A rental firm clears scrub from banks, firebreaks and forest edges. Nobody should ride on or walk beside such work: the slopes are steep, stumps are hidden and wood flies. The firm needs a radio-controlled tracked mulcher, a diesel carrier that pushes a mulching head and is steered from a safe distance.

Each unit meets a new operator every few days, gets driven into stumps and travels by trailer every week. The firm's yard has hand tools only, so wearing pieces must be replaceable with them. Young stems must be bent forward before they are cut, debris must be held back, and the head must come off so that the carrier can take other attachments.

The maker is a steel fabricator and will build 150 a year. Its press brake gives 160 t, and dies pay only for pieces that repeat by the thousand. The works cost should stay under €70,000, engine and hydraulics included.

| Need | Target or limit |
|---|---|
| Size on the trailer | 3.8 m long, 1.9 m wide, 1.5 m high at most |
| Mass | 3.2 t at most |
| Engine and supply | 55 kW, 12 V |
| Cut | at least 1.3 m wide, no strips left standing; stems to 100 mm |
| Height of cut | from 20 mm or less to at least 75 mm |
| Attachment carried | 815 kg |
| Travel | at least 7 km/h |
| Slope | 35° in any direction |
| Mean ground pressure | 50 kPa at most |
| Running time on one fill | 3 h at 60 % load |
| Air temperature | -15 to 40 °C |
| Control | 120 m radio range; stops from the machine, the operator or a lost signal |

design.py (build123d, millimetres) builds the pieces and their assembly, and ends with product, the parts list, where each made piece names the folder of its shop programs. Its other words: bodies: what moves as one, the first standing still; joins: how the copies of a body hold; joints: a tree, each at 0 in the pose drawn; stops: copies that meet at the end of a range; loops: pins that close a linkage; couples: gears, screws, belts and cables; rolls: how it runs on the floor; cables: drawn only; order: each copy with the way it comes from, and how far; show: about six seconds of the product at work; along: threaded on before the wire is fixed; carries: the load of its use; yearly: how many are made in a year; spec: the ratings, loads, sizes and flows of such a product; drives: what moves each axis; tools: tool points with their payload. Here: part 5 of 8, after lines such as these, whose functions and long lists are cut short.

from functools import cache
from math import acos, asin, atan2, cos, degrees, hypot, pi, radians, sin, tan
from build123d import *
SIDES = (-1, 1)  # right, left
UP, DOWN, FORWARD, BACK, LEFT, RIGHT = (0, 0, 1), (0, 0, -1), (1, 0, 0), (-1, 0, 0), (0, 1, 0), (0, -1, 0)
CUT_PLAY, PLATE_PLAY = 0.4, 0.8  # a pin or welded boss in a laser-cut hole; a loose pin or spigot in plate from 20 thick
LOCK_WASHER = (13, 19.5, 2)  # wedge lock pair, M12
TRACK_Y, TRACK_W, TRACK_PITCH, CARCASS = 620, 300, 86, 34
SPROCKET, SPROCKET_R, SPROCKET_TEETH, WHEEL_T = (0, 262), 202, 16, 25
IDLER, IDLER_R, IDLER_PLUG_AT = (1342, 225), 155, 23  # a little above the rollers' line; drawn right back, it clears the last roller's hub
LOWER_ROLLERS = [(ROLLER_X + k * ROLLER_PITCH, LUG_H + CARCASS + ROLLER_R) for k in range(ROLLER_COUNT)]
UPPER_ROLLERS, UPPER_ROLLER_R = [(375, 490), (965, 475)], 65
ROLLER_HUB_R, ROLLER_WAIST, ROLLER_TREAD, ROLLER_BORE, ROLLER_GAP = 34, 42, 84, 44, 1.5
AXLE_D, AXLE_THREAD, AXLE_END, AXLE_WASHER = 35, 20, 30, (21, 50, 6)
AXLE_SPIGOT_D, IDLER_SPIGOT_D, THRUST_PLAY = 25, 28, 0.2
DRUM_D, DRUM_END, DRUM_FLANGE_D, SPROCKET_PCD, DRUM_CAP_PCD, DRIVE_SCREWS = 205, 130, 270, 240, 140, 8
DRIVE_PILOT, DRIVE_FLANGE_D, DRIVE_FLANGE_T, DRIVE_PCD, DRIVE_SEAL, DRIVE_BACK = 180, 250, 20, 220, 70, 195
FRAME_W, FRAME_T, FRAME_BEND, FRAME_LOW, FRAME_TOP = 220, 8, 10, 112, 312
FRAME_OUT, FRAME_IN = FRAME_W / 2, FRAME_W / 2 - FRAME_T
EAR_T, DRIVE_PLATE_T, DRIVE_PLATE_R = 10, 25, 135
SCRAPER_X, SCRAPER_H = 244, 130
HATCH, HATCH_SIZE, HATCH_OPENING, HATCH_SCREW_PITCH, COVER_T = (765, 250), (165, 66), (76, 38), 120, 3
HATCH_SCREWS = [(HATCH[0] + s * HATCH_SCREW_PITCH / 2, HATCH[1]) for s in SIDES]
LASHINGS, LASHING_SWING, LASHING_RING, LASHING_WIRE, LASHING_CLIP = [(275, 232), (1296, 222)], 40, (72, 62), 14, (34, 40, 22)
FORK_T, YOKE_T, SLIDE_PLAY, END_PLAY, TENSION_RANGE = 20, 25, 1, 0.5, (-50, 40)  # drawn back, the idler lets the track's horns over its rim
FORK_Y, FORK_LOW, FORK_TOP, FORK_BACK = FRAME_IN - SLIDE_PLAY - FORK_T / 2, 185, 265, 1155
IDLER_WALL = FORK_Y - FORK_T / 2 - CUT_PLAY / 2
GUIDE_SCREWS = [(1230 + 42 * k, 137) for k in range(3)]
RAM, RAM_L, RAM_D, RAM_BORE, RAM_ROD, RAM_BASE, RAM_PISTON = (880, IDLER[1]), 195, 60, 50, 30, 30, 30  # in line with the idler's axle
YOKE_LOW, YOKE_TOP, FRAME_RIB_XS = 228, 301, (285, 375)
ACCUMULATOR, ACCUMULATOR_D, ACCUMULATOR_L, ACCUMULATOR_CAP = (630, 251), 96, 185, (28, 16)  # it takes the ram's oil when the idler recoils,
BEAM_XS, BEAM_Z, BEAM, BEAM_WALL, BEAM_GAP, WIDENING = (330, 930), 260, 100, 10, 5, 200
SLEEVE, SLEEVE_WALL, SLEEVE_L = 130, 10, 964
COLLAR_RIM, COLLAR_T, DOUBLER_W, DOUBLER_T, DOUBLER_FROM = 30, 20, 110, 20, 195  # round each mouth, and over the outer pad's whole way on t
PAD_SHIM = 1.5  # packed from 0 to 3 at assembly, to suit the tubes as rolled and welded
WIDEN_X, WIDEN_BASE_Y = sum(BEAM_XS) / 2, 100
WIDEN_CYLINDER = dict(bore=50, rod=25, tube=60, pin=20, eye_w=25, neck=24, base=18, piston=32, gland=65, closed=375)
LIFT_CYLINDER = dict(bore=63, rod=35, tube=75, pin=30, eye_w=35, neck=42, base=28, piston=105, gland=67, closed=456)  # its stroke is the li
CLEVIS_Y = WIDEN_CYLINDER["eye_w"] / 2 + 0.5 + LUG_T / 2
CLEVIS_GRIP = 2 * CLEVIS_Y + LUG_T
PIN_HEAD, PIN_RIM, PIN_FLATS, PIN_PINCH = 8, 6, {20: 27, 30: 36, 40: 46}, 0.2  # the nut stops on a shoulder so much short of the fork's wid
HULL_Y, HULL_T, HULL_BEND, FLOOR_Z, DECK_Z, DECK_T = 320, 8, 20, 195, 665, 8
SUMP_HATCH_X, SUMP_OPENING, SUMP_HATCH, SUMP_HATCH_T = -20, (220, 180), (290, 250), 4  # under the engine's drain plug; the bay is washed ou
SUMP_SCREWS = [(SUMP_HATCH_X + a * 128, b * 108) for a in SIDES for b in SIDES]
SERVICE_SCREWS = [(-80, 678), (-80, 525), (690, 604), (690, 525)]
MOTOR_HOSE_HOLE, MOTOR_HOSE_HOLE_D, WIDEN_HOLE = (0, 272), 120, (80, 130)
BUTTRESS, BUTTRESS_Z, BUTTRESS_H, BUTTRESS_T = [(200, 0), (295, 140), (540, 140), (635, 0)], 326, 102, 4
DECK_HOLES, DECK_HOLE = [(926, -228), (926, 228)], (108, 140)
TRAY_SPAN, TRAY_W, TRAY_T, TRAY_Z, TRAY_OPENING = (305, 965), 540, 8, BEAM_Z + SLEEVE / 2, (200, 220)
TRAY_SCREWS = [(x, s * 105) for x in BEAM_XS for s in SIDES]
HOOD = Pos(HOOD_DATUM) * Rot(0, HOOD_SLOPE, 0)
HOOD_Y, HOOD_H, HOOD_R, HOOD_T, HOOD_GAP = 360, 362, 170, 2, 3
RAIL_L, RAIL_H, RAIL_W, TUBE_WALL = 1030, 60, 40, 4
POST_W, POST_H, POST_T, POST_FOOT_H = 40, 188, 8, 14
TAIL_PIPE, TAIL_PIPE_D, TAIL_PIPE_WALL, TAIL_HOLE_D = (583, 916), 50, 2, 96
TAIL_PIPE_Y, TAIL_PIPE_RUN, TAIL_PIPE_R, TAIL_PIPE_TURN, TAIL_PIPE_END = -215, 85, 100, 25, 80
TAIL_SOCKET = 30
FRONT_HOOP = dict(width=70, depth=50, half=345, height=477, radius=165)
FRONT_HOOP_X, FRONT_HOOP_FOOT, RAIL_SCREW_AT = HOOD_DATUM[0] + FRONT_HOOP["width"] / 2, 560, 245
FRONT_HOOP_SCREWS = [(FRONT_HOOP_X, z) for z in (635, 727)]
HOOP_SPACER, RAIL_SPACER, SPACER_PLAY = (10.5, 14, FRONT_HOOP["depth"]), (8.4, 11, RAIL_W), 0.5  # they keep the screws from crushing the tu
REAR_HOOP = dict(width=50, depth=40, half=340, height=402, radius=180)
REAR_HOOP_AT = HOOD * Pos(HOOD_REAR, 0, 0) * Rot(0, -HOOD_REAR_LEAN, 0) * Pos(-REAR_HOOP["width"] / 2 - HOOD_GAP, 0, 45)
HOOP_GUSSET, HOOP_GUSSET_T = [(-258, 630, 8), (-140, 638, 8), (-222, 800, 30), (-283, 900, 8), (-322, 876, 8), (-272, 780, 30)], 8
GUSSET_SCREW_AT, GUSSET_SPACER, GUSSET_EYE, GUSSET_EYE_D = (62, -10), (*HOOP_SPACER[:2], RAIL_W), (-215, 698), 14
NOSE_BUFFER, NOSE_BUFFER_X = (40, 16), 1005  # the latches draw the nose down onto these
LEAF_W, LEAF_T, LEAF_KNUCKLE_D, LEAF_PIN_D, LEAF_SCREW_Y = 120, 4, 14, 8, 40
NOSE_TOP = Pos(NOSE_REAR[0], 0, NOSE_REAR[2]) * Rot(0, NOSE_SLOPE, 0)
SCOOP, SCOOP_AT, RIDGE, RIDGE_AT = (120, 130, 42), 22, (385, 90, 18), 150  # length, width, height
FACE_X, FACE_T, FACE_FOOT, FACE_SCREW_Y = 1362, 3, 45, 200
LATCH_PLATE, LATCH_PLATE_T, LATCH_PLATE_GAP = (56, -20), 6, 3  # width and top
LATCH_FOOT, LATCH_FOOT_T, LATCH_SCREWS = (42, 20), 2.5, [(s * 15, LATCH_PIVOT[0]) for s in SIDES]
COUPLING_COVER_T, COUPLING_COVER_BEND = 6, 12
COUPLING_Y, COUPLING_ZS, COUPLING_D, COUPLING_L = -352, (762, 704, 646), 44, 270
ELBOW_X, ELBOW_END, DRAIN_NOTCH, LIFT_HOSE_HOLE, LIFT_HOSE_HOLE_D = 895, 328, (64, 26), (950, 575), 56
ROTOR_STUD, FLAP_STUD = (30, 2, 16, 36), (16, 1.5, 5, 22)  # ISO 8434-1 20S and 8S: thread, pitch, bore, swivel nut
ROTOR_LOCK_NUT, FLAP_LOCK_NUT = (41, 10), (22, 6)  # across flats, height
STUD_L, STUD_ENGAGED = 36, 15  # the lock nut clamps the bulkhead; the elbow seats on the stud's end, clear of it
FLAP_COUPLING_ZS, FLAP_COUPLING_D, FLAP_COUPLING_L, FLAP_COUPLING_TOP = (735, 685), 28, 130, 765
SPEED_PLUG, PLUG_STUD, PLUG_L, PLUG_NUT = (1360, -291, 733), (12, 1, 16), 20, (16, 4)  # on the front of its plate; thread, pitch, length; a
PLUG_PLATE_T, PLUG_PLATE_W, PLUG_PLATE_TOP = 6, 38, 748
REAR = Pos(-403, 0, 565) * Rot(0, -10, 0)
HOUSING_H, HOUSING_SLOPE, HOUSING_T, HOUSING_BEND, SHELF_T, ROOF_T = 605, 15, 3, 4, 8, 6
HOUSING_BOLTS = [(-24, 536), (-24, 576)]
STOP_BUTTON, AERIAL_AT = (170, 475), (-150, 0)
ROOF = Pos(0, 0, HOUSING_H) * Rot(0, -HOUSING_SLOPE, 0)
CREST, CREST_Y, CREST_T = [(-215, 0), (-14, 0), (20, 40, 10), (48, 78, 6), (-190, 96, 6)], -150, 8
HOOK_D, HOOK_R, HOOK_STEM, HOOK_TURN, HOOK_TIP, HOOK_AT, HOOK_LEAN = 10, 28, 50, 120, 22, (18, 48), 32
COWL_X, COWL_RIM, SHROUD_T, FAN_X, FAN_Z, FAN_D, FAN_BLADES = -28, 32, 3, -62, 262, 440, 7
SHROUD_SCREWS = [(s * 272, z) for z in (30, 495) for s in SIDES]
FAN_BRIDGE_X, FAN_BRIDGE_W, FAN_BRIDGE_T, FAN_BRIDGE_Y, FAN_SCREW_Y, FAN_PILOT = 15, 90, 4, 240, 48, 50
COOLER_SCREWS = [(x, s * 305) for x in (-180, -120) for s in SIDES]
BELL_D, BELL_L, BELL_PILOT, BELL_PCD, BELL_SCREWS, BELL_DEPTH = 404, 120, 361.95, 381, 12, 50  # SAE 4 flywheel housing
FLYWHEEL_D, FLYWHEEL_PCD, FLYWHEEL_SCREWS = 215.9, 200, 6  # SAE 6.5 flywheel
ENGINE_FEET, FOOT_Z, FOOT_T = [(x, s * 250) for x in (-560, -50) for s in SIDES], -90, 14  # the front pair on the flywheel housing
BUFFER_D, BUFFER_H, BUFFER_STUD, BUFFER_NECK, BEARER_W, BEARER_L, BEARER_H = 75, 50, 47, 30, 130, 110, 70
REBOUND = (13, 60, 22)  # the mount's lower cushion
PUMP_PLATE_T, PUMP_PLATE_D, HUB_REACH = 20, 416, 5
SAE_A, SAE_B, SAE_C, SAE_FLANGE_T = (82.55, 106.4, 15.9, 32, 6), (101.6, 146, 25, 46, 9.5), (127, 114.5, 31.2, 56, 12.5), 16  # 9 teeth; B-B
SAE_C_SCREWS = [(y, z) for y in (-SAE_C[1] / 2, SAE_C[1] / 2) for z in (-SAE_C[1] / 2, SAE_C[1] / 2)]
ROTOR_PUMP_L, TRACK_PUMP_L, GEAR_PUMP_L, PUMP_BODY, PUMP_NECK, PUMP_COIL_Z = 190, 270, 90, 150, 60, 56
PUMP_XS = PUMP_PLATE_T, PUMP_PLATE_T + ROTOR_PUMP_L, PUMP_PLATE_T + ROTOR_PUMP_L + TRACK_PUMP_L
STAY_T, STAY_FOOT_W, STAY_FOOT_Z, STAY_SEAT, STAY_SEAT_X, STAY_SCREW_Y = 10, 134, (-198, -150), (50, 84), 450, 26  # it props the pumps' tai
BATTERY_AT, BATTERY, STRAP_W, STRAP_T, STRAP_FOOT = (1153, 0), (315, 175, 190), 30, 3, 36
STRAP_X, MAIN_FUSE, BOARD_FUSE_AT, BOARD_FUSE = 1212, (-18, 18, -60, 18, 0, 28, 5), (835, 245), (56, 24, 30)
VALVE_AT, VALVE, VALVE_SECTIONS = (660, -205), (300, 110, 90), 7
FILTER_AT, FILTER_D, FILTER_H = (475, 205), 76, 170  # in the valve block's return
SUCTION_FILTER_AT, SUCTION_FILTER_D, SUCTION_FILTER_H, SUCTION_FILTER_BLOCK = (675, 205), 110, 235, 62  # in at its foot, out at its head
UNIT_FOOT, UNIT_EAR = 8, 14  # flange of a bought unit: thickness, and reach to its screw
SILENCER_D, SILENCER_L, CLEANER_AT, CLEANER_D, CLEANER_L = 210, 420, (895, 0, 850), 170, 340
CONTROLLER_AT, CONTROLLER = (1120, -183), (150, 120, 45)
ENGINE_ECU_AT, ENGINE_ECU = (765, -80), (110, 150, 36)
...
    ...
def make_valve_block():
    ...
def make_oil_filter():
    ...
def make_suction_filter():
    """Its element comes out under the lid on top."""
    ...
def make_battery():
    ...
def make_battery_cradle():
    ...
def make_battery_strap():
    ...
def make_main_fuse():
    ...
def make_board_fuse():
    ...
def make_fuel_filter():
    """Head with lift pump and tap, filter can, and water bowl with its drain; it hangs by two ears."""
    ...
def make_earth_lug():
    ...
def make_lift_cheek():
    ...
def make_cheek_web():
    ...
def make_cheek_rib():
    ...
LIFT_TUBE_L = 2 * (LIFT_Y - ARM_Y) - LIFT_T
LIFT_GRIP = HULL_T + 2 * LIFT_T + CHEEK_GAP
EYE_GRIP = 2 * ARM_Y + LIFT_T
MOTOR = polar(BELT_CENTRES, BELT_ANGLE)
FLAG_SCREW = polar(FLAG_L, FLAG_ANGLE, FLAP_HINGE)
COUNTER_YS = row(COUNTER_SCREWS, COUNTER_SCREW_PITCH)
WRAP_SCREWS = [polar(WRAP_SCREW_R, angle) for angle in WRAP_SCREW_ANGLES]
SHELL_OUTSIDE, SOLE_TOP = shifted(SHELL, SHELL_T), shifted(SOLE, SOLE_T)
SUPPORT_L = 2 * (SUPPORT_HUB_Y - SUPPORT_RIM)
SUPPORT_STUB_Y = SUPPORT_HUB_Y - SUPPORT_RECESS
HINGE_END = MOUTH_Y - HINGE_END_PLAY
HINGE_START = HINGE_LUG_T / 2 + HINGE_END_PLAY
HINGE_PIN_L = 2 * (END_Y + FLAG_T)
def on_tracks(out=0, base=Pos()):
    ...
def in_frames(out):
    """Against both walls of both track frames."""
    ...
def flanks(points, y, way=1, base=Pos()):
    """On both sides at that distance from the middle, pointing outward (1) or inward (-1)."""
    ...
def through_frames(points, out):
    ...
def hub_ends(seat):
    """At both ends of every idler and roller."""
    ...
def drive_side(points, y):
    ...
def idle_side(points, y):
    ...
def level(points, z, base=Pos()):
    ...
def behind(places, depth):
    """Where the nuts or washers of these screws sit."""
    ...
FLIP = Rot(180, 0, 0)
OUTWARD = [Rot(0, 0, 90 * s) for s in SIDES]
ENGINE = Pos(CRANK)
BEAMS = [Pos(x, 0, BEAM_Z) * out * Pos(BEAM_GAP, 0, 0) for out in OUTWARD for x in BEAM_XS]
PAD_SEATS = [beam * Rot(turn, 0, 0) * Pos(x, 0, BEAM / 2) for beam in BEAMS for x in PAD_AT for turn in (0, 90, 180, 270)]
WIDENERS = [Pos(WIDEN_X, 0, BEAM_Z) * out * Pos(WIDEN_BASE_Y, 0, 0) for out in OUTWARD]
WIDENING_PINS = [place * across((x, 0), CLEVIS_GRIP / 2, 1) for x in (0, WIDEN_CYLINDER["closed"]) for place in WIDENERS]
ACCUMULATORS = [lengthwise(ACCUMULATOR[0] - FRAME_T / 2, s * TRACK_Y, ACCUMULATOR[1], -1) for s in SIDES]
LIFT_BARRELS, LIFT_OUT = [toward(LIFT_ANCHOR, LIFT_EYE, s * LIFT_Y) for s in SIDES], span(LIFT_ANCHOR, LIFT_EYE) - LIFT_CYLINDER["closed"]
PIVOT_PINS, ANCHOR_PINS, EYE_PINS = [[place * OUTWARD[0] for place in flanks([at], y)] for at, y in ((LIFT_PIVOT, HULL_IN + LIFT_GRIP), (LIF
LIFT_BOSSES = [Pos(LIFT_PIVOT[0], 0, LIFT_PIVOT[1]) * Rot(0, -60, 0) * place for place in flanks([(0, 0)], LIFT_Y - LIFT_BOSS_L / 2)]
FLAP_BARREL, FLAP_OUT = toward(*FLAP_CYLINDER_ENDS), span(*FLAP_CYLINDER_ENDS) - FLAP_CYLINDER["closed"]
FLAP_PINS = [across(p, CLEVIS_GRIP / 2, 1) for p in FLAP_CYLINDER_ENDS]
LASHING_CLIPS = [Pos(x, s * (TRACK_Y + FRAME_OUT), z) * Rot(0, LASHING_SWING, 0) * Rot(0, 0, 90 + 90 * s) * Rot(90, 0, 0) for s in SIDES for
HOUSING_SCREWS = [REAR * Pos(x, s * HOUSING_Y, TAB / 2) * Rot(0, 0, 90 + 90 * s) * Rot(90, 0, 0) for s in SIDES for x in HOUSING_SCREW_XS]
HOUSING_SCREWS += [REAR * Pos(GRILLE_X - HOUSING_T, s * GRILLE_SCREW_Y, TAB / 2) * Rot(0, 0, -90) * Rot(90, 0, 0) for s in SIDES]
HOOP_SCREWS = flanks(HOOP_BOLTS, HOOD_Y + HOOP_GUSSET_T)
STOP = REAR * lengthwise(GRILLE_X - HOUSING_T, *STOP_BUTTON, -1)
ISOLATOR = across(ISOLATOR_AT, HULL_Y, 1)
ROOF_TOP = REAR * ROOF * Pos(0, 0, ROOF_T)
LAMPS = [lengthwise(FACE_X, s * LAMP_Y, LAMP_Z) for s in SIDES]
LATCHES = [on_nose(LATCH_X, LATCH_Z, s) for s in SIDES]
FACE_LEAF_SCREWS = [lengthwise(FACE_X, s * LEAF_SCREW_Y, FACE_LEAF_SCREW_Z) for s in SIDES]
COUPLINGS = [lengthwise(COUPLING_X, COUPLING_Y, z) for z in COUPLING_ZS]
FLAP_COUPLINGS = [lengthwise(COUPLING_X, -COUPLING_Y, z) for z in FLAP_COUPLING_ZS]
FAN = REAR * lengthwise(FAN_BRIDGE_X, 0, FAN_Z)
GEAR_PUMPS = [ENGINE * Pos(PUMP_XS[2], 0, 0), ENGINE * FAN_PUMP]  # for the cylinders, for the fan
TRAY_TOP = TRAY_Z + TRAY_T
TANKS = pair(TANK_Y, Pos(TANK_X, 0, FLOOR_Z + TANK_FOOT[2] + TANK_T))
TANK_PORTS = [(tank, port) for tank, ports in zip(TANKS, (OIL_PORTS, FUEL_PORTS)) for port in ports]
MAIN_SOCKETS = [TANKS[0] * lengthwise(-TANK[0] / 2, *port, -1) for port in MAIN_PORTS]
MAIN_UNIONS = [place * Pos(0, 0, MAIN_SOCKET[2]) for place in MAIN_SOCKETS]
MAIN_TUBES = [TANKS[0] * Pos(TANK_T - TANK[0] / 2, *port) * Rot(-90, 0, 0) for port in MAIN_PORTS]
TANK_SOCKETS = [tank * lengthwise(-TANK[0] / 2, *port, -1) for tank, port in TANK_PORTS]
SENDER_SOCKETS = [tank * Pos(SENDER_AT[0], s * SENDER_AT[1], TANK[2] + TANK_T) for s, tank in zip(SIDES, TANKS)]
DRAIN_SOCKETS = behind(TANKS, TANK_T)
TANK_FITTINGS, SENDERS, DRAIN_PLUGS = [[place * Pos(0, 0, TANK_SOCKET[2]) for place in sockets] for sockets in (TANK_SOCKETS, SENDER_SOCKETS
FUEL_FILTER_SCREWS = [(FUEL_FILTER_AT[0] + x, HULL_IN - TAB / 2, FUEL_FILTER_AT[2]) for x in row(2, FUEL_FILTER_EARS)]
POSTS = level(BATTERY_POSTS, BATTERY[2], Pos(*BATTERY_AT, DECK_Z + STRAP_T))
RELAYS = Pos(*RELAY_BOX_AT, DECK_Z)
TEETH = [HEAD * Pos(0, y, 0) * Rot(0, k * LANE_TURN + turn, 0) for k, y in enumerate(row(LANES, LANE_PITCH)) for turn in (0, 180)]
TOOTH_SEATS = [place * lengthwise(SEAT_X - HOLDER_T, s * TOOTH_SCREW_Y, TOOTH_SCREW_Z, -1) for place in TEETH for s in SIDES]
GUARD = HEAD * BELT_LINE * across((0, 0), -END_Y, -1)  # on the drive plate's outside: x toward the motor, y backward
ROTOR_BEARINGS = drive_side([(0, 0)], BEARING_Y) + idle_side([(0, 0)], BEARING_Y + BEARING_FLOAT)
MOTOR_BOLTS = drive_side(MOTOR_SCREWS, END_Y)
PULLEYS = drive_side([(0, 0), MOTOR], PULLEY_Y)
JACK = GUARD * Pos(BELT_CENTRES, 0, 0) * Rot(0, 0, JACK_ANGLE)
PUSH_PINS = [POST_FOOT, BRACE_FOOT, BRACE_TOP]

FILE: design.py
PUSH_GRIPS = [PUSH_GRIP, PUSH_GRIP, PUSH_GRIP - CUT_PLAY]
BAR = HEAD * Pos(ARM_TOP[0], 0, ARM_TOP[1] + BAR_H / 2)
HORNS = [BAR * Location(Plane((0, s * BAR_Y, 0), polar(1, s * (90 - HORN_SWEEP)), polar(1, -s * HORN_SWEEP))) for s in SIDES]
HINGE_MOUTHS = [FLAP * across((0, 0), s * y, s * way) for s in SIDES for y, way in ((HINGE_END, 1), (HINGE_START, -1))]
LIP_BOLTS = behind(level(LIP_SCREWS, 0, LIP), 0)
LIFT_WASHERS = behind(PIVOT_PINS + ANCHOR_PINS, LIFT_GRIP) + behind(EYE_PINS, EYE_GRIP)
HITCH_SEATS = [HEAD * lengthwise(HEAD_BACK_X - 2 * HITCH_T, *p, -1) for p in HITCH_SCREWS]
AXLE_ENDS = [across(p, s * TRACK_Y + w * (FRAME_OUT + ear), w) for s in SIDES for points, ear in ((LOWER_ROLLERS, 0), (UPPER_ROLLERS, EAR_T)) for p in points for w in SIDES]
OIL_HUBS = [(IDLER, IDLER_WALL, IDLER_PLUG_AT)] + [(p, FRAME_IN, 0) for p in LOWER_ROLLERS] + [(p, FRAME_OUT, 0) for p in UPPER_ROLLERS]

PLACES = {
    "Hull side": pair(HULL_Y - HULL_T / 2),
    "Belly": [Pos()],
    "Sleeve": [Pos(x, 0, BEAM_Z) * OUTWARD[1] for x in BEAM_XS],
    "Sleeve collar": flanks([(x, BEAM_Z) for x in BEAM_XS], SLEEVE_L / 2 - COLLAR_T),
    "Sleeve doubler": [Pos(BEAM_XS[1], 0, BEAM_Z + SLEEVE / 2) * out for out in OUTWARD],
    "Widening anchor": [Pos(WIDEN_X + s * CLEVIS_Y, 0, 0) for s in SIDES],
    "Rail": pair(HOOD_Y - RAIL_W / 2, RAIL),
    "Front hoop": [Pos(FRONT_HOOP_X, 0, FRONT_HOOP_FOOT)],
    "Hoop gusset": pair(HOOD_Y + HOOP_GUSSET_T / 2),
    "Hood frame": pair(HOOD_Y - HOOD_T - POST_T / 2, HOOD),
    "Buttress": [Pos(BUTTRESS_X, s * HULL_Y, BUTTRESS_Z) * Rot(0, 0, 90 - 90 * s) for s in SIDES],
    "Buttress lid": [Pos(BUTTRESS_X, s * HULL_Y, BUTTRESS_Z + BUTTRESS_H) * Rot(0, 0, 90 - 90 * s) for s in SIDES],
    "Engine bearer": [ENGINE * Pos(x, y, FOOT_Z - BUFFER_H) * Rot(0, 0, 180 * (y < 0)) for x, y in ENGINE_FEET],
    "Shelf": [REAR],
    "Tab": [Pos(x, y, DECK_Z - DECK_T) * Rot(0, 0, 180 * (y > 0)) for x, y in DECK_SCREWS] + [place * Pos(0, 0, -HOUSING_T) for place in HOUSING_SCREWS] + [Pos(p) * Rot(0, 0, 180) for p in (*FUEL_FILTER_SCREWS, EARTH_POINT)],
    "Lift cheek": [Pos(0, s * (LIFT_Y + w * (CHEEK_GAP + LIFT_T) / 2), 0) for s in SIDES for w in SIDES],
    "Cheek web": pair(LIFT_Y, Pos(CHEEK_WEB_X, 0, 0)),
    "Cheek rib": [Pos(CHEEK_WEB_X + CHEEK_WEB_T / 2, s * LIFT_Y, z) for s in SIDES for z in CHEEK_RIB_ZS],
    "Track grommet": flanks([MOTOR_HOSE_HOLE], HULL_Y - HULL_T / 2),
    "Lift grommet": flanks([LIFT_HOSE_HOLE], HULL_Y - HULL_T / 2),
    "Tray": [Pos(0, 0, TRAY_Z)],
    "Tray screw": level(TRAY_SCREWS, TRAY_TOP),
    "Deck": [Pos(0, 0, DECK_Z)],
    "Deck screw": level(DECK_SCREWS, DECK_Z),
    "Deck grommet": level(DECK_HOLES, DECK_Z - DECK_T / 2),
    "Tray grommet": [Pos(WIDEN_X, 0, TRAY_Z + TRAY_T / 2)],
    "Service panel": pair(HULL_Y + COVER_T / 2),
    "Service screw": flanks(SERVICE_SCREWS, HULL_Y + COVER_T),
    "Sump hatch": [Pos(0, 0, FLOOR_Z - HULL_T)],
    "Sump screw": behind(level(SUMP_SCREWS, FLOOR_Z), HULL_T + SUMP_HATCH_T),
    "Rear hoop": [REAR_HOOP_AT],
    "Hoop bolt": HOOP_SCREWS,
    "Hoop nut": behind(HOOP_SCREWS, HOOP_GUSSET_T + REAR_HOOP["depth"]),
    "Hoop screw": flanks(FRONT_HOOP_SCREWS, HULL_Y + FRONT_HOOP["depth"]),
    "Hoop spacer": flanks(FRONT_HOOP_SCREWS, HULL_Y),
    "Rail screw": flanks([RAIL_SCREW], HOOD_Y),
    "Rail spacer": flanks([RAIL_SCREW], HOOD_Y - RAIL_W),
    "Gusset screw": flanks([GUSSET_SCREW], HOOD_Y + HOOP_GUSSET_T),
    "Gusset spacer": flanks([GUSSET_SCREW], HOOD_Y - RAIL_W),
    "Rear hood": [HOOD],
    "Front hood": [HOOD],
    "Hood panel": pair(HOOD_Y - HOOD_T / 2, HOOD),
    "Hood screw": flanks(HOOD_SCREWS, HOOD_Y, base=HOOD) + HOUSING_SCREWS,
    "Nose hood": [Pos()],
    "Air scoop": [NOSE_TOP * Pos(SCOOP_AT, 0, 0)],
    "Nose ridge": [NOSE_TOP * Pos(RIDGE_AT, 0, 0)],
    "Nose face": [Pos()],
    "Face screw": level(FACE_SCREWS, DECK_Z + FACE_T),
    "Lamp": LAMPS,
    "Lamp nut": behind(LAMPS, FACE_T),
    "Latch": LATCHES,
    "Latch anchor": LATCHES,
    "Latch keeper": LATCHES,
    "Latch plate": [place * Pos(0, 0, LATCH_PLATE_GAP) for place in LATCHES],
    "Latch screw": [screw for place in LATCHES for screw in level(LATCH_SCREWS, LATCH_PLATE_GAP + LATCH_PLATE_T + LATCH_FOOT_T, place)],
    "Nose buffer": [on_nose(NOSE_BUFFER_X, DECK_Z, s) * Pos(0, 0, -HOOD_T / 2) * Rot(-90, 0, 0) for s in SIDES],
    "Face leaf": [Pos()],
    "Nose leaf": [Pos()],
    "Leaf screw": [place * Pos(0, 0, LEAF_T) for place in FACE_LEAF_SCREWS + NOSE_SCREWS],
    "Leaf nut": behind(FACE_LEAF_SCREWS, FACE_T) + behind(NOSE_SCREWS, HOOD_T),
    "Coupling cover": [Pos()],
    "Coupling plate": [Pos()],
    "Plug plate": [Pos(SPEED_PLUG[0], 0, 0)],
    "Speed plug": [lengthwise(*SPEED_PLUG)],
    "Plug nut": behind([lengthwise(*SPEED_PLUG)], PLUG_PLATE_T),
    "Rotor coupling": COUPLINGS,
    "Rotor lock nut": [place * Rot(0, 0, 30) for place in behind(COUPLINGS, COUPLING_COVER_T)],
    "Rotor elbow": [place * Rot(0, 0, 180) for place in behind(COUPLINGS, STUD_L - STUD_ENGAGED)],
    "Flap coupling": FLAP_COUPLINGS,
    "Flap lock nut": behind(FLAP_COUPLINGS, COUPLING_COVER_T),
    "Flap elbow": behind(FLAP_COUPLINGS, STUD_L - STUD_ENGAGED),
    "Right housing": [REAR],
    "Left housing": [REAR],
    "Grille": [REAR],
    "Housing bolt": flanks(HOUSING_BOLTS, HOUSING_Y, base=REAR),
    "Housing nut": flanks(HOUSING_BOLTS, HOUSING_Y - HOUSING_T, -1, REAR),
    "Roof": [REAR * ROOF],
    "Crest": [ROOF_TOP * Pos(0, CREST_Y, 0)],
    "Crest hook": [ROOF_TOP * across(HOOK_AT, CREST_Y + (CREST_T + HOOK_D) / 2, -1) * Rot(0, 0, 90 - HOOK_LEAN)],
    "Aerial": [ROOF_TOP * Pos(AERIAL_AT)],
    "Aerial nut": behind([ROOF_TOP * Pos(AERIAL_AT) * Rot(0, 0, 30)], ROOF_T),
    "Stop button": [STOP],
    "Stop contacts": [STOP * Pos(0, 0, -HOUSING_T)],
    "Isolator key": [ISOLATOR],
    "Isolator": [ISOLATOR * Pos(0, 0, -HULL_T)],
    "Cooler": [REAR],
    "Cooler screw": level(COOLER_SCREWS, UNIT_FOOT, REAR),
    "Fan guard": [REAR],
    "Fan bridge": [REAR],
    "Shroud screw": [REAR * lengthwise(COWL_X + SHROUD_T, *p) for p in SHROUD_SCREWS] + [REAR * lengthwise(COWL_X + SHROUD_T + FAN_BRIDGE_T, *p) for p in BRIDGE_SCREWS],
    "Fan motor": [FAN],
    "Fan": [FAN],
    "Fan screw": behind(pair(FAN_SCREW_Y, FAN), FAN_BRIDGE_T),
    "Engine": [ENGINE],
    "Engine mount": level(ENGINE_FEET, FOOT_Z - BUFFER_H, ENGINE),
    "Rebound cushion": behind(level(ENGINE_FEET, FOOT_Z - BUFFER_H, ENGINE), HULL_T),
    "Mount nut": behind(level(ENGINE_FEET, FOOT_Z - BUFFER_H, ENGINE), HULL_T + REBOUND[2]),
    "Engine screw": level(ENGINE_FEET, FOOT_Z + FOOT_T, ENGINE),
    "Flywheel coupling": [ENGINE * Pos(-BELL_DEPTH, 0, 0)],
    "Flywheel screw": [ENGINE * lengthwise(10 - BELL_DEPTH, *p) for p in ring(FLYWHEEL_PCD, FLYWHEEL_SCREWS)],
    "Pump plate": [ENGINE],
    "Bell screw": [ENGINE * lengthwise(PUMP_PLATE_T, *p) for p in ring(BELL_PCD, BELL_SCREWS) if p not in STAY_BOLTS],
    "Rotor pump": [ENGINE * Pos(PUMP_XS[0], 0, 0)],
    "Track pumps": [ENGINE * Pos(PUMP_XS[1], 0, 0)],
    "Gear pump": GEAR_PUMPS,
    "Pump screw": [ENGINE * lengthwise(PUMP_XS[0] + SAE_FLANGE_T, *p) for p in SAE_C_SCREWS] + [ENGINE * lengthwise(PUMP_XS[1] + SAE_FLANGE_T, y, 0) for y in row(2, SAE_B[1])],
    "Gear pump screw": [pump * lengthwise(SAE_FLANGE_T, y, 0) for pump in GEAR_PUMPS for y in row(2, SAE_A[1])],
    "Pump stay": [ENGINE],
    "Stay foot": [ENGINE],
    "Stay seat": [ENGINE],
    "Stay bolt": [ENGINE * lengthwise(PUMP_PLATE_T + STAY_T, *p) for p in STAY_BOLTS],
    "Stay screw": behind(pair(STAY_SCREW_Y, ENGINE * Pos(STAY_SEAT_X, 0, -PUMP_BODY / 2)), STAY_T),
    "Valve block": level([VALVE_AT], TRAY_TOP),
    "Oil filter": level([FILTER_AT], TRAY_TOP),
    "Suction filter": level([SUCTION_FILTER_AT], TRAY_TOP),
    "Fuel filter": [Pos(FUEL_FILTER_AT)],
    "Battery cradle": level([BATTERY_AT], DECK_Z),
    "Battery": level([BATTERY_AT], DECK_Z + STRAP_T),
    "Battery strap": [Pos(STRAP_X, 0, DECK_Z)],
    "Strap screw": level(STRAP_SCREWS, DECK_Z + STRAP_T),
    "Main fuse": POSTS[:1],
    "Board fuse": level([BOARD_FUSE_AT], DECK_Z),
    "Earth lug": [Pos(EARTH_POINT)],
    "Earth screw": [Pos(EARTH_POINT) * Pos(0, 0, 4)],
    "Unit screw": level(VALVE_SCREWS + FILTER_SCREWS, TRAY_TOP + UNIT_FOOT) + [Pos(p) * Pos(0, 0, UNIT_FOOT) for p in FUEL_FILTER_SCREWS],
    "Silencer": [Pos(TAIL_PIPE[0], 0, DECK_Z)],
    "Air cleaner": level([CLEANER_AT[:2]], DECK_Z),
    "Canister screw": level(CANISTER_SCREWS, DECK_Z + UNIT_FOOT),
    "Tail pipe": [Location(Plane((TAIL_PIPE[0], TAIL_PIPE_Y, TAIL_PIPE[1]), RIGHT, (1, 0, -1)))],
    "Tail pipe screw": [lengthwise(TAIL_PIPE[0] + TAIL_PIPE_D / 2 + 16, TAIL_PIPE_Y - TAIL_SOCKET / 2, TAIL_PIPE[1])],
    "Controller": level([CONTROLLER_AT], DECK_Z),
    "Engine controller": level([ENGINE_ECU_AT], DECK_Z),
    "Receiver": level([RECEIVER_AT], DECK_Z),
    "Warning horn": level([SOUNDER_AT], DECK_Z),
    "Relay box": [RELAYS],
    "Relay box lid": [RELAYS * Pos(0, 0, RELAY_BOX[2])],
    "Relay board": [RELAYS * Pos(0, 0, BOX_WALL + BOX_POST)],
    "Board screw": level(BOARD_HOLES, BOX_WALL + BOX_POST + BOARD_T, RELAYS),
    "Lid screw": level(LID_SCREWS, RELAY_BOX[2] + BOX_WALL, RELAYS),
    "Electrics screw": level(ELECTRIC_SCREWS, DECK_Z + UNIT_FOOT),
    "Tank wall": [tank * Rot(0, 0, 180) for tank in TANKS],
    "Tank back": TANKS[:1],
    "Fuel tank back": TANKS[1:],
    "Tank socket": TANK_SOCKETS + SENDER_SOCKETS + DRAIN_SOCKETS,
    "Dip tube": [tank * Pos(TANK_T - TANK[0] / 2, *port) * Rot(-90, 0, 0) for tank, port in TANK_PORTS[1:]],
    "Hose union": TANK_FITTINGS[1:],
    "Main socket": MAIN_SOCKETS,
    "Main union": MAIN_UNIONS,
    "Suction tube": MAIN_TUBES[:-1],
    "Return tube": MAIN_TUBES[-1:],
    "Level sender": SENDERS,
    "Oil thermometer": TANK_FITTINGS[:1],
    "Drain plug": DRAIN_PLUGS,
    "Tank floor": TANKS,
    "Tank top": [TANKS[0] * Pos(0, 0, TANK[2] + TANK_T) * FLIP, TANKS[1] * Pos(0, 0, TANK[2])],

    "Tank foot": [Pos(TANK_X + a * TANK_FOOT_X, s * TANK_Y, FLOOR_Z) for s in SIDES for a in SIDES],
    "Filler neck": [tank * Pos(NECK_X, 0, TANK[2] + TANK_T) for tank in TANKS],
    "Filler cap": [tank * Pos(NECK_X, 0, TANK[2] + TANK_T + NECK_H) for tank in TANKS],
    "Tank screw": behind(level(TANK_SCREWS, FLOOR_Z), HULL_T),
    "Right frame half": on_tracks(),
    "Left frame half": on_tracks(),
    "Drive plate": on_tracks(-FRAME_OUT - DRIVE_PLATE_T / 2),
    "Rear ear": on_tracks(FRAME_OUT + EAR_T / 2),
    "Drive ear": on_tracks(-FRAME_OUT - EAR_T / 2),
    "Front ear": on_tracks(FRAME_OUT + EAR_T / 2),
    "Inner ear": on_tracks(-FRAME_OUT - EAR_T / 2),
    "Ear web": on_tracks(base=Pos(SCRAPER_X, 0, FRAME_TOP)),
    "Upper guide": in_frames(FRAME_IN - FORK_T / 2),
    "Lower guide": in_frames(FRAME_IN - FORK_T / 2),
    "Guide screw": through_frames(GUIDE_SCREWS, FRAME_OUT),
    "Ram bulkhead": on_tracks(base=Pos(RAM[0], 0, 0)),
    "Frame rib": [Pos(x, s * TRACK_Y, 0) for s in SIDES for x in FRAME_RIB_XS],
    "Accumulator rib": on_tracks(base=Pos(ACCUMULATOR[0], 0, 0)),
    "Accumulator": ACCUMULATORS,
    "Accumulator nut": behind(ACCUMULATORS, FRAME_T),
    "Beam": BEAMS,
    "Slide pad": [seat * Pos(0, 0, PAD_SHIM) for seat in PAD_SEATS],
    "Pad shim": PAD_SEATS,
    "Widening lug": [place * Pos(WIDEN_CYLINDER["closed"], s * CLEVIS_Y, 0) for place in WIDENERS for s in SIDES],
    "Widening barrel": WIDENERS,
    "Widening rod": WIDENERS,
    "Clevis pin": WIDENING_PINS + FLAP_PINS,
    "Clevis washer": behind(WIDENING_PINS + FLAP_PINS, CLEVIS_GRIP),
    "Clevis nut": behind(WIDENING_PINS + FLAP_PINS, CLEVIS_GRIP + 6),
    "Hatch": flanks([HATCH], TRACK_Y + FRAME_OUT),
    "Hatch screw": flanks(HATCH_SCREWS, TRACK_Y + FRAME_OUT + COVER_T),
    "Lashing clip": LASHING_CLIPS,
    "Lashing ring": [clip * Pos(0, 0, LASHING_WIRE / 2 + 1) for clip in LASHING_CLIPS],
    "Fork arm": in_frames(FORK_Y),
    "Fork yoke": on_tracks(base=Pos(FORK_BACK, 0, 0)),
    "Tension barrel": on_tracks(base=Pos(RAM[0], 0, RAM[1])),
    "Tension rod": on_tracks(base=Pos(RAM[0], 0, RAM[1])),
    "Ram screw": [lengthwise(x, s * TRACK_Y, RAM[1], way) for s in SIDES for x, way in ((FORK_BACK, 1), (RAM[0] - YOKE_T, -1))],
    "Idler disc": flanks([IDLER], TRACK_Y),
    "Idler hub": flanks([IDLER], TRACK_Y),
    "Idler axle": flanks([IDLER], TRACK_Y),
    "Idler set screw": [place * Pos(IDLER[0], 0, IDLER[1] + IDLER_SPIGOT_D / 2 + 25) for place in in_frames(FORK_Y)],
    "Lower roller": flanks(LOWER_ROLLERS, TRACK_Y),
    "Upper roller": flanks(UPPER_ROLLERS, TRACK_Y),
    "Lower axle": flanks(LOWER_ROLLERS, TRACK_Y),
    "Upper axle": flanks(UPPER_ROLLERS, TRACK_Y),
    "Idler bush": through_frames([IDLER], bush_seat(IDLER_WALL)),
    "Lower bush": through_frames(LOWER_ROLLERS, bush_seat(FRAME_IN)),
    "Upper bush": through_frames(UPPER_ROLLERS, bush_seat(FRAME_OUT)),
    "End collar": hub_ends(collar_seat),
    "Roller seal": hub_ends(seal_seat),
    "Oil plug": [across(p, s * TRACK_Y, s) * lengthwise(ROLLER_HUB_R - 1, 0, at) for s in SIDES for p, _, at in OIL_HUBS],
    "Axle washer": AXLE_ENDS,
    "Axle nut": [place * Pos(0, 0, AXLE_WASHER[2]) for place in AXLE_ENDS],
    "Track motor": flanks([SPROCKET], TRACK_Y),
    "Drive hub": flanks([SPROCKET], TRACK_Y),
    "Sprocket": flanks([SPROCKET], TRACK_Y),
    "Drive screw": flanks(ring(DRIVE_PCD, DRIVE_SCREWS, SPROCKET), TRACK_Y - FRAME_OUT - DRIVE_PLATE_T, -1),
    "Sprocket screw": flanks(ring(SPROCKET_PCD, DRIVE_SCREWS, SPROCKET), TRACK_Y + WHEEL_T / 2),
    "Track": on_tracks(),
    "Lift arm": [Pos(0, s * (LIFT_Y + w * ARM_Y), 0) for s in SIDES for w in SIDES],
    "Lift boss": LIFT_BOSSES,
    "Lift bush": [across(LIFT_PIVOT, s * LIFT_Y + w * (LIFT_BOSS_L / 2 - LIFT_PIN_D), w) for s in SIDES for w in SIDES],
    "Lift nipple": [place * LIFT_NIPPLE for place in LIFT_BOSSES],
    "Lift tube": [Pos(LIFT_TUBE_AT[0], -LIFT_TUBE_L / 2, LIFT_TUBE_AT[1]) * OUTWARD[1]],
    "Hitch plate": [HEAD * Pos(HEAD_BACK_X - HITCH_T, 0, 0)],
    "Hitch screw": [place * Pos(0, 0, HITCH_WASHER[2]) for place in HITCH_SEATS],
    "Hitch washer": HITCH_SEATS,
    "Lift barrel": LIFT_BARRELS,
    "Lift rod": [place * Pos(LIFT_OUT, 0, 0) for place in LIFT_BARRELS],
    "Pivot pin": PIVOT_PINS,
    "Anchor pin": ANCHOR_PINS,
    "Eye pin": EYE_PINS,
    "Pin stop": [place * Pos(0, PIN_FLATS[d] / 2 + CUT_PLAY, 0) for pins, d in ((PIVOT_PINS, LIFT_PIN_D), (ANCHOR_PINS + EYE_PINS, LIFT_CYLINDER["pin"])) for place in pins],
    "Anchor spacer": [across(LIFT_ANCHOR, s * LIFT_Y + w * CHEEK_GAP / 2, -w) for s in SIDES for w in SIDES],
    "Lift washer": LIFT_WASHERS,
    "Lift nut": [place * Pos(0, 0, 6) for place in LIFT_WASHERS],
    "Drive end plate": [HEAD * Pos(0, -MOUTH_Y - END_T / 2, 0)],
    "Idle end plate": [HEAD * Pos(0, MOUTH_Y + END_T / 2, 0)],
    "Shell": [HEAD],
    "Shell doubler": [HEAD * toward(SHELL[2], SHELL[3], s * (MOUTH_Y - SHELL_DOUBLER[1] / 2)) * Rot(0, tilt, 0) * Pos(way * SHELL_DOUBLER_AT, 0, 0) for s in SIDES for way, tilt in ((-1, -slope(*SHELL[1:3])), (1, 0))],
    "Head back": [HEAD],
    "Head rib": [HEAD * Pos(0, y, 0) for y in HEAD_RIB_YS],
    "Hitch pad": [HEAD * Pos(HEAD_BACK_X, 0, 0)],
    "Hitch hook": pair(LIFT_Y, HEAD),
    "Wrap ring": [place * Rot(0, 0, turn) for turn in (180, 0) for place in flanks([(0, 0)], MOUTH_Y, -1, HEAD)],
    "Wrap screw": flanks(WRAP_SCREWS, END_Y, base=HEAD),
    "Foot plate": [HEAD * Pos(0, s * PUSH_Y + w * (PUSH_GRIP - PUSH_PLATE_T) / 2, 0) for s in SIDES for w in SIDES],
    "Flap anchor": pair(CLEVIS_Y, HEAD),
    "Curtain lug": [HEAD * Pos(0, y, 0) for y in row(CURTAIN_LUGS, CURTAIN_W / (CURTAIN_LUGS - 1))],
    "Curtain rod": [HEAD * across(CURTAIN, CURTAIN_ROD_L / 2, 1)],
    "Curtain chain": [HEAD * Pos(CURTAIN[0], y, CURTAIN[1] + CURTAIN_ROD_D / 2) for y in row(CURTAIN_STRANDS, CURTAIN_PITCH)],
    "Curtain pin": [HEAD * lengthwise(CURTAIN[0] + CURTAIN_PIN[1] / 2, s * CURTAIN_PIN_Y, CURTAIN[1], -1) for s in SIDES],
    "Deflector": [GUARD * Pos(0, -DEFLECTOR_FOOT, 0) * Rot(45, 0, 0)],
    "Deflector rib": [GUARD * Pos(x, DEFLECTOR_RISE - DEFLECTOR_FOOT, 0) * Rot(0, 0, -90) * Rot(90, 0, 0) for x in DEFLECTOR_RIB_AT],
    "End rib": [HEAD * Pos(0, -END_Y - END_RIB_H / 2, 0)],
    "Guard post": [GUARD * Pos(x, 0, 0) for x in GUARD_POSTS],
    "Jack block": [JACK * Pos(-JACK_AT, 0, 0)],
    "Jack screw": [JACK * lengthwise(-SAE_B[0] / 2 - JACK_SCREW_L, 0, JACK_BLOCK[2] / 2, -1)],
    "Counter blade": [HEAD * lengthwise(SHELL[0][0] + COUNTER_BLADE[2], 0, COUNTER_Z)],
    "Counter screw": [HEAD * lengthwise(SHELL[0][0] + COUNTER_BLADE[2], y, COUNTER_Z) for y in COUNTER_YS],
    "Skid plate": pair(END_Y + SKID_T / 2, HEAD),
    "Skid sole": pair(END_Y + SOLE_W / 2, HEAD),
    "Skid rib": [HEAD * toward(on_line(*SOLE_TOP[1:3], x), SOLE_TOP[2], s * (END_Y + SKID_T)) * Rot(0, 0, 90 * s) * Rot(90, 0, 0) for s in SIDES for x in SKID_RIB_XS],
    "Skid washer": flanks(BRACKET_SCREWS[:1] + SKID_SCREWS, END_Y + SKID_T, base=HEAD),
    "Skid screw": flanks(SKID_SCREWS, END_Y + SKID_T + LOCK_WASHER[2], base=HEAD),
    "Support tube": [HEAD * across(SUPPORT, -SUPPORT_L / 2, 1)],
    "Support hub": flanks([SUPPORT], SUPPORT_HUB_Y, base=HEAD),
    "Support inner ring": flanks([SUPPORT], SUPPORT_STUB_Y - SUPPORT_BEARING[2], base=HEAD),
    "Support outer ring": flanks([SUPPORT], SUPPORT_STUB_Y - SUPPORT_BEARING[2], base=HEAD),
    "Support stub": flanks([SUPPORT], SUPPORT_STUB_Y, base=HEAD),
    "Support seal": flanks([SUPPORT], SUPPORT_HUB_Y - SUPPORT_SEAL[2], base=HEAD),
    "Support shim": flanks([SUPPORT], MOUTH_Y - BRACKET_T - SUPPORT_SHIM[2], base=HEAD),
    "Support bracket": pair(MOUTH_Y - BRACKET_T / 2, HEAD),
    "Support washer": flanks([SUPPORT], MOUTH_Y, base=HEAD),
    "Support screw": flanks([SUPPORT], MOUTH_Y + 6, base=HEAD),
    "Bracket bolt": flanks(BRACKET_SCREWS[:1], END_Y + SKID_T + LOCK_WASHER[2], base=HEAD),
    "Bracket screw": flanks(BRACKET_SCREWS[1:], MOUTH_Y - BRACKET_T, -1, HEAD),
    "Rotor tube": [HEAD * across((0, 0), -ROTOR_L / 2, 1)],
    "Limiter ring": [HEAD * across((0, 0), y - LIMITER_T / 2, 1) for y in row(LANES - 1, LANE_PITCH)],
    "Rotor disc": flanks([(0, 0)], DISC_Y, base=HEAD),
    "Balance weight": [TEETH[-(s > 0)] * across((0, 0), -s * (LANE_PITCH - LIMITER_T) / 2, s) * Rot(0, 0, turn) for s in SIDES for turn in (0, 180)],
    "Tooth holder": TEETH,
    "Tooth": TEETH,
    "Tooth tip": TEETH,
    "Tooth washer": TOOTH_SEATS,
    "Tooth screw": [place * Pos(0, 0, LOCK_WASHER[2]) for place in TOOTH_SEATS],
    "Drive stub": drive_side([(0, 0)], 0),
    "Idle stub": idle_side([(0, 0)], 0),
    "Stub screw": flanks(ring(STUB_PCD, STUB_SCREWS), DISC_Y + STUB_FLANGE_T, base=HEAD),
    "Bearing block": flanks([(0, 0)], END_Y, base=HEAD),
    "Rotor inner ring": ROTOR_BEARINGS,
    "Rotor outer ring": ROTOR_BEARINGS,
    "Circlip": idle_side([(0, 0)], BEARING_Y + BEARING_FLOAT + BEARING[2]),
    "Lip seal": flanks([(0, 0)], BEARING_Y - 2 * SEAL[2], base=HEAD) + drive_side([(0, 0)], END_Y + BLOCK_T),
    "Bearing cap": drive_side([(0, 0)], END_Y + BLOCK_T),
    "Bearing cover": idle_side([(0, 0)], END_Y + BLOCK_T),
    "Grease nipple": [place * NIPPLE * Pos(0, 0, 0.8) for place in flanks([(0, 0)], END_Y, base=HEAD)],
    "Block screw": flanks(ring(BLOCK_PCD, BLOCK_SCREWS), END_Y + BLOCK_T + CAP_T, base=HEAD),
    "Pulley spacer": drive_side([(0, 0)], BEARING_Y + BEARING[2]),
    "Rotor pulley": PULLEYS[:1],
    "Motor pulley": PULLEYS[1:],
    "Rotor taper bush": PULLEYS[:1],
    "Motor taper bush": PULLEYS[1:],
    "Taper screw": [place for pulley in PULLEYS for place in level(TAPER_SCREWS, PULLEY_W, pulley)],
    "Belt": [HEAD * Pos(0, -PULLEY_Y - PULLEY_W / 2, 0)],
    "Key": [place * Pos(d / 2 - KEY_DEPTH, 0, 0) for place, d in zip(drive_side([(0, 0), MOTOR], PULLEY_Y + PULLEY_W / 2), (PULLEY_SEAT_D, MOTOR_SHAFT_D))],
    "Pulley washer": drive_side([(0, 0), MOTOR], PULLEY_Y + PULLEY_W),
    "Lock washer": drive_side([(0, 0), MOTOR], PULLEY_Y + PULLEY_W + 4),
    "Pulley screw": drive_side([(0, 0), MOTOR], PULLEY_Y + PULLEY_W + 6),
    "Head motor": [GUARD * lengthwise(BELT_CENTRES, 0, -END_T)],
    "Head motor shaft": drive_side([MOTOR], 0),
    "Motor washer": MOTOR_BOLTS,
    "Motor screw": [place * Pos(0, 0, 2.5) for place in MOTOR_BOLTS],
    "Guard cover": [GUARD * Pos(0, 0, GUARD_DEPTH)],
    "Guard band": [GUARD * Pos(BELT_CENTRES / 2, 0, 1) * Rot(0, 0, turn) for turn in (0, 180)],
    "Guard screw": [GUARD * Pos(x, 0, GUARD_DEPTH + GUARD_T) for x in GUARD_POSTS],
    "Flap skin": [FLAP],
    "Flap rib": pair(FLAP_Y + FLAP_RIB_T / 2, FLAP),
    "Flap stiffener": [FLAP * Pos(0, y, 0) for y in STIFFENER_YS],
    "Hinge lug": [FLAP],
    "Hinge tube": flanks([(0, 0)], HINGE_START + HINGE_BOSS_L, base=FLAP),
    "Hinge boss": [place * Pos(0, 0, -HINGE_BOSS_L) for place in HINGE_MOUTHS],
    "Hinge bush": [place * Pos(0, 0, -HINGE_BUSH[2]) for place in HINGE_MOUTHS],
    "Hinge pin": [FLAP * across((0, 0), -HINGE_PIN_L / 2, -1)],
    "Pin flag": [FLAP * Rot(0, -FLAG_ANGLE, 0) * across((0, 0), -END_Y - FLAG_T / 2, -1)],
    "Flag screw": drive_side([FLAG_SCREW], END_Y + FLAG_T),
    "Flap rubber": [FLAP * LIP * Pos(0, 0, FLAP_T)],
    "Clamp bar": [FLAP * LIP * Pos(0, 0, FLAP_T + RUBBER_T)],
    "Lip bolt": [FLAP * place for place in LIP_BOLTS],
    "Lip nut": level(LIP_SCREWS, FLAP_T + RUBBER_T + CLAMP_BAR_T, FLAP * LIP),
    "Lever base": [FLAP * LEVER_SEAT * Pos(0, 0, FLAP_T)],
    "Flap lever": pair(CLEVIS_Y, FLAP),
    "Lever backing": [FLAP * LEVER_SEAT * Pos(0, 0, -FLAP_T)],
    "Lever screw": behind(level(LEVER_SCREWS, 0, FLAP * LEVER_SEAT), FLAP_T),
    "Flap barrel": [FLAP_BARREL],
    "Flap rod": [FLAP_BARREL * Pos(FLAP_OUT, 0, 0)],
    "Push post": [HEAD * toward(POST_FOOT, KNEE, s * PUSH_Y) * Pos(-TUBE_END, 0, 0) for s in SIDES],
    "Push arm": [HEAD * toward(KNEE, ARM_TOP, s * PUSH_Y) for s in SIDES],
    "Knee plate": [HEAD * Pos(0, s * PUSH_Y + w * (PUSH_TUBE + PUSH_PLATE_T) / 2, 0) for s in SIDES for w in SIDES],
    "Push bar": [BAR * Location(Plane((0, -BAR_Y, 0), LEFT, FORWARD))],
    "Bar horn": HORNS,
    "Bar cap": [horn * Pos(HORN_L, 0, 0) for horn in HORNS],
    "Push brace": [HEAD * toward(BRACE_FOOT, BRACE_TOP, s * PUSH_Y) * Pos(-TUBE_END, 0, 0) for s in SIDES],
    "Push sleeve": flanks(PUSH_PINS, PUSH_Y + PUSH_TUBE / 2, -1, HEAD),
    "Push bolt": [HEAD * across(p, s * (PUSH_Y - grip / 2), -s) for s in SIDES for p, grip in zip(PUSH_PINS, PUSH_GRIPS)],
    "Push nut": [HEAD * across(p, s * (PUSH_Y + grip / 2), s) for s in SIDES for p, grip in zip(PUSH_PINS, PUSH_GRIPS)],
}


def copies_of(piece, name):
    return [place * piece for place in PLACES[name]]


if __name__ == "__main__":
    assembly = Compound(children=[
        *copies_of(make_hull_side(), "Hull side"),  # Hull side
        *copies_of(make_belly(), "Belly"),  # Belly
        *copies_of(make_sleeve(), "Sleeve"),  # Sleeve
        *copies_of(make_sleeve_collar(), "Sleeve collar"),  # Sleeve collar
        *copies_of(make_sleeve_doubler(), "Sleeve doubler"),  # Sleeve doubler
        *copies_of(make_widening_anchor(), "Widening anchor"),  # Widening anchor
        *copies_of(make_rail(), "Rail"),  # Rail
        *copies_of(make_front_hoop(), "Front hoop"),  # Front hoop
        *copies_of(make_hoop_gusset(), "Hoop gusset"),  # Hoop gusset
        *copies_of(make_hood_frame(), "Hood frame"),  # Hood frame
        *copies_of(make_buttress(), "Buttress"),  # Buttress
        *copies_of(make_buttress_lid(), "Buttress lid"),  # Buttress lid
        *copies_of(make_engine_bearer(), "Engine bearer"),  # Engine bearer
        *copies_of(make_shelf(), "Shelf"),  # Shelf
        *copies_of(make_tab(), "Tab"),  # Tab
        *copies_of(make_lift_cheek(), "Lift cheek"),  # Lift cheek
        *copies_of(make_cheek_web(), "Cheek web"),  # Cheek web
        *copies_of(make_cheek_rib(), "Cheek rib"),  # Cheek rib
        *copies_of(make_grommet(MOTOR_HOSE_HOLE_D), "Track grommet"),  # Track grommet
        *copies_of(make_grommet(LIFT_HOSE_HOLE_D), "Lift grommet"),  # Lift grommet
        *copies_of(make_tray(), "Tray"),  # Tray
        *copies_of(make_bolt(8, 16), "Tray screw"),  # Tray screw
        *copies_of(make_deck(), "Deck"),  # Deck
        *copies_of(make_bolt(8, 16), "Deck screw"),  # Deck screw
        *copies_of(make_edge_grommet(*DECK_HOLE), "Deck grommet"),  # Deck grommet
        *copies_of(make_edge_grommet(*TRAY_OPENING), "Tray grommet"),  # Tray grommet
        *copies_of(make_service_panel(), "Service panel"),  # Service panel
        *copies_of(make_bolt(8, 12), "Service screw"),  # Service screw
        *copies_of(make_sump_hatch(), "Sump hatch"),  # Sump hatch
        *copies_of(make_bolt(8, 12), "Sump screw"),  # Sump screw
        *copies_of(make_rear_hoop(), "Rear hoop"),  # Rear hoop
        *copies_of(make_bolt(10, 65), "Hoop bolt"),  # Hoop bolt
        *copies_of(make_nut(10), "Hoop nut"),  # Hoop nut
        *copies_of(make_bolt(10, 65), "Hoop screw"),  # Hoop screw
        *copies_of(make_ring(*HOOP_SPACER), "Hoop spacer"),  # Hoop spacer
        *copies_of(make_bolt(8, 50), "Rail screw"),  # Rail screw
        *copies_of(make_ring(*RAIL_SPACER), "Rail spacer"),  # Rail spacer
        *copies_of(make_bolt(10, 65), "Gusset screw"),  # Gusset screw
        *copies_of(make_ring(*GUSSET_SPACER), "Gusset spacer"),  # Gusset spacer
        *copies_of(make_rear_hood(), "Rear hood"),  # Rear hood
        *copies_of(make_front_hood(), "Front hood"),  # Front hood
        *copies_of(make_hood_panel(), "Hood panel"),  # Hood panel
        *copies_of(make_socket_screw(8, 12, "button"), "Hood screw"),  # Hood screw
        *copies_of(make_nose_hood(), "Nose hood"),  # Nose hood
        *copies_of(make_air_scoop(), "Air scoop"),  # Air scoop
        *copies_of(make_nose_ridge(), "Nose ridge"),  # Nose ridge
        *copies_of(make_nose_face(), "Nose face"),  # Nose face
        *copies_of(make_bolt(8, 12), "Face screw"),  # Face screw
        *copies_of(make_lamp(), "Lamp"),  # Lamp
        *copies_of(make_nut(10), "Lamp nut"),  # Lamp nut
        *copies_of(make_latch(), "Latch"),  # Latch
        *copies_of(make_latch_anchor(), "Latch anchor"),  # Latch anchor
        *copies_of(make_latch_keeper(), "Latch keeper"),  # Latch keeper
        *copies_of(make_latch_plate(), "Latch plate"),  # Latch plate
        *copies_of(make_socket_screw(4, 8), "Latch screw"),  # Latch screw
        *copies_of(make_nose_buffer(), "Nose buffer"),  # Nose buffer
        *copies_of(make_face_leaf(), "Face leaf"),  # Face leaf
        *copies_of(make_nose_leaf(), "Nose leaf"),  # Nose leaf

        *copies_of(make_socket_screw(8, 20, "button"), "Leaf screw"),  # Leaf screw
        *copies_of(make_nut(8, locking=False), "Leaf nut"),  # Leaf nut
        *copies_of(make_coupling_cover(), "Coupling cover"),  # Coupling cover
        *copies_of(make_coupling_plate(), "Coupling plate"),  # Coupling plate
        *copies_of(make_plug_plate(), "Plug plate"),  # Plug plate
        *copies_of(make_speed_plug(), "Speed plug"),  # Speed plug
        *copies_of(make_lock_nut(PLUG_STUD[0], *PLUG_NUT), "Plug nut"),  # Plug nut
        *copies_of(make_coupling(COUPLING_D, COUPLING_L, ROTOR_STUD), "Rotor coupling"),  # Rotor coupling
        *copies_of(make_lock_nut(ROTOR_STUD[0], *ROTOR_LOCK_NUT), "Rotor lock nut"),  # Rotor lock nut
        *copies_of(make_elbow(ROTOR_STUD), "Rotor elbow"),  # Rotor elbow
        *copies_of(make_coupling(FLAP_COUPLING_D, FLAP_COUPLING_L, FLAP_STUD), "Flap coupling"),  # Flap coupling
        *copies_of(make_lock_nut(FLAP_STUD[0], *FLAP_LOCK_NUT), "Flap lock nut"),  # Flap lock nut
        *copies_of(make_elbow(FLAP_STUD), "Flap elbow"),  # Flap elbow
        *copies_of(make_right_housing(), "Right housing"),  # Right housing
        *copies_of(make_left_housing(), "Left housing"),  # Left housing
        *copies_of(make_grille(), "Grille"),  # Grille
        *copies_of(make_bolt(8, 16), "Housing bolt"),  # Housing bolt
        *copies_of(make_nut(8), "Housing nut"),  # Housing nut
        *copies_of(make_roof(), "Roof"),  # Roof
        *copies_of(make_crest(), "Crest"),  # Crest
        *copies_of(make_crest_hook(), "Crest hook"),  # Crest hook
        *copies_of(make_aerial(), "Aerial"),  # Aerial
        *copies_of(make_nut(16, locking=False), "Aerial nut"),  # Aerial nut
        *copies_of(make_stop_button(), "Stop button"),  # Stop button
        *copies_of(make_switch_body(), "Stop contacts"),  # Stop contacts
        *copies_of(make_isolator_key(), "Isolator key"),  # Isolator key
        *copies_of(make_switch_body(), "Isolator"),  # Isolator
        *copies_of(make_cooler(), "Cooler"),  # Cooler
        *copies_of(make_bolt(8, 16), "Cooler screw"),  # Cooler screw
        *copies_of(make_fan_guard(), "Fan guard"),  # Fan guard
        *copies_of(make_fan_bridge(), "Fan bridge"),  # Fan bridge
        *copies_of(make_bolt(8, 20), "Shroud screw"),  # Shroud screw
        *copies_of(make_fan_motor(), "Fan motor"),  # Fan motor
        *copies_of(make_fan(), "Fan"),  # Fan
        *copies_of(make_bolt(8, 16), "Fan screw"),  # Fan screw
        *copies_of(make_engine(), "Engine"),  # Engine
        *copies_of(make_engine_mount(), "Engine mount"),  # Engine mount
        *copies_of(make_ring(*REBOUND), "Rebound cushion"),  # Rebound cushion
        *copies_of(make_nut(12), "Mount nut"),  # Mount nut
        *copies_of(make_bolt(12, 30), "Engine screw"),  # Engine screw
        *copies_of(make_flywheel_coupling(), "Flywheel coupling"),  # Flywheel coupling
        *copies_of(make_socket_screw(8, 25), "Flywheel screw"),  # Flywheel screw
        *copies_of(make_pump_plate(), "Pump plate"),  # Pump plate
        *copies_of(make_bolt(10, 35), "Bell screw"),  # Bell screw
        *copies_of(make_piston_pump(ROTOR_PUMP_L, 1, SAE_C, SAE_B), "Rotor pump"),  # Rotor pump
        *copies_of(make_track_pumps(), "Track pumps"),  # Track pumps
        *copies_of(make_gear_pump(), "Gear pump"),  # Gear pump
        *copies_of(make_bolt(12, 35), "Pump screw"),  # Pump screw
        *copies_of(make_bolt(10, 35), "Gear pump screw"),  # Gear pump screw
        *copies_of(make_pump_stay(), "Pump stay"),  # Pump stay
        *copies_of(make_stay_foot(), "Stay foot"),  # Stay foot
        *copies_of(make_stay_seat(), "Stay seat"),  # Stay seat
        *copies_of(make_bolt(10, 45), "Stay bolt"),  # Stay bolt
        *copies_of(make_bolt(12, 30), "Stay screw"),  # Stay screw
        *copies_of(make_valve_block(), "Valve block"),  # Valve block
        *copies_of(make_oil_filter(), "Oil filter"),  # Oil filter
        *copies_of(make_suction_filter(), "Suction filter"),  # Suction filter
        *copies_of(make_fuel_filter(), "Fuel filter"),  # Fuel filter
        *copies_of(make_battery_cradle(), "Battery cradle"),  # Battery cradle
        *copies_of(make_battery(), "Battery"),  # Battery
        *copies_of(make_battery_strap(), "Battery strap"),  # Battery strap
        *copies_of(make_bolt(8, 12), "Strap screw"),  # Strap screw
        *copies_of(make_main_fuse(), "Main fuse"),  # Main fuse
        *copies_of(make_board_fuse(), "Board fuse"),  # Board fuse
        *copies_of(make_earth_lug(), "Earth lug"),  # Earth lug
        *copies_of(make_bolt(8, 16), "Earth screw"),  # Earth screw
        *copies_of(make_bolt(8, 16), "Unit screw"),  # Unit screw
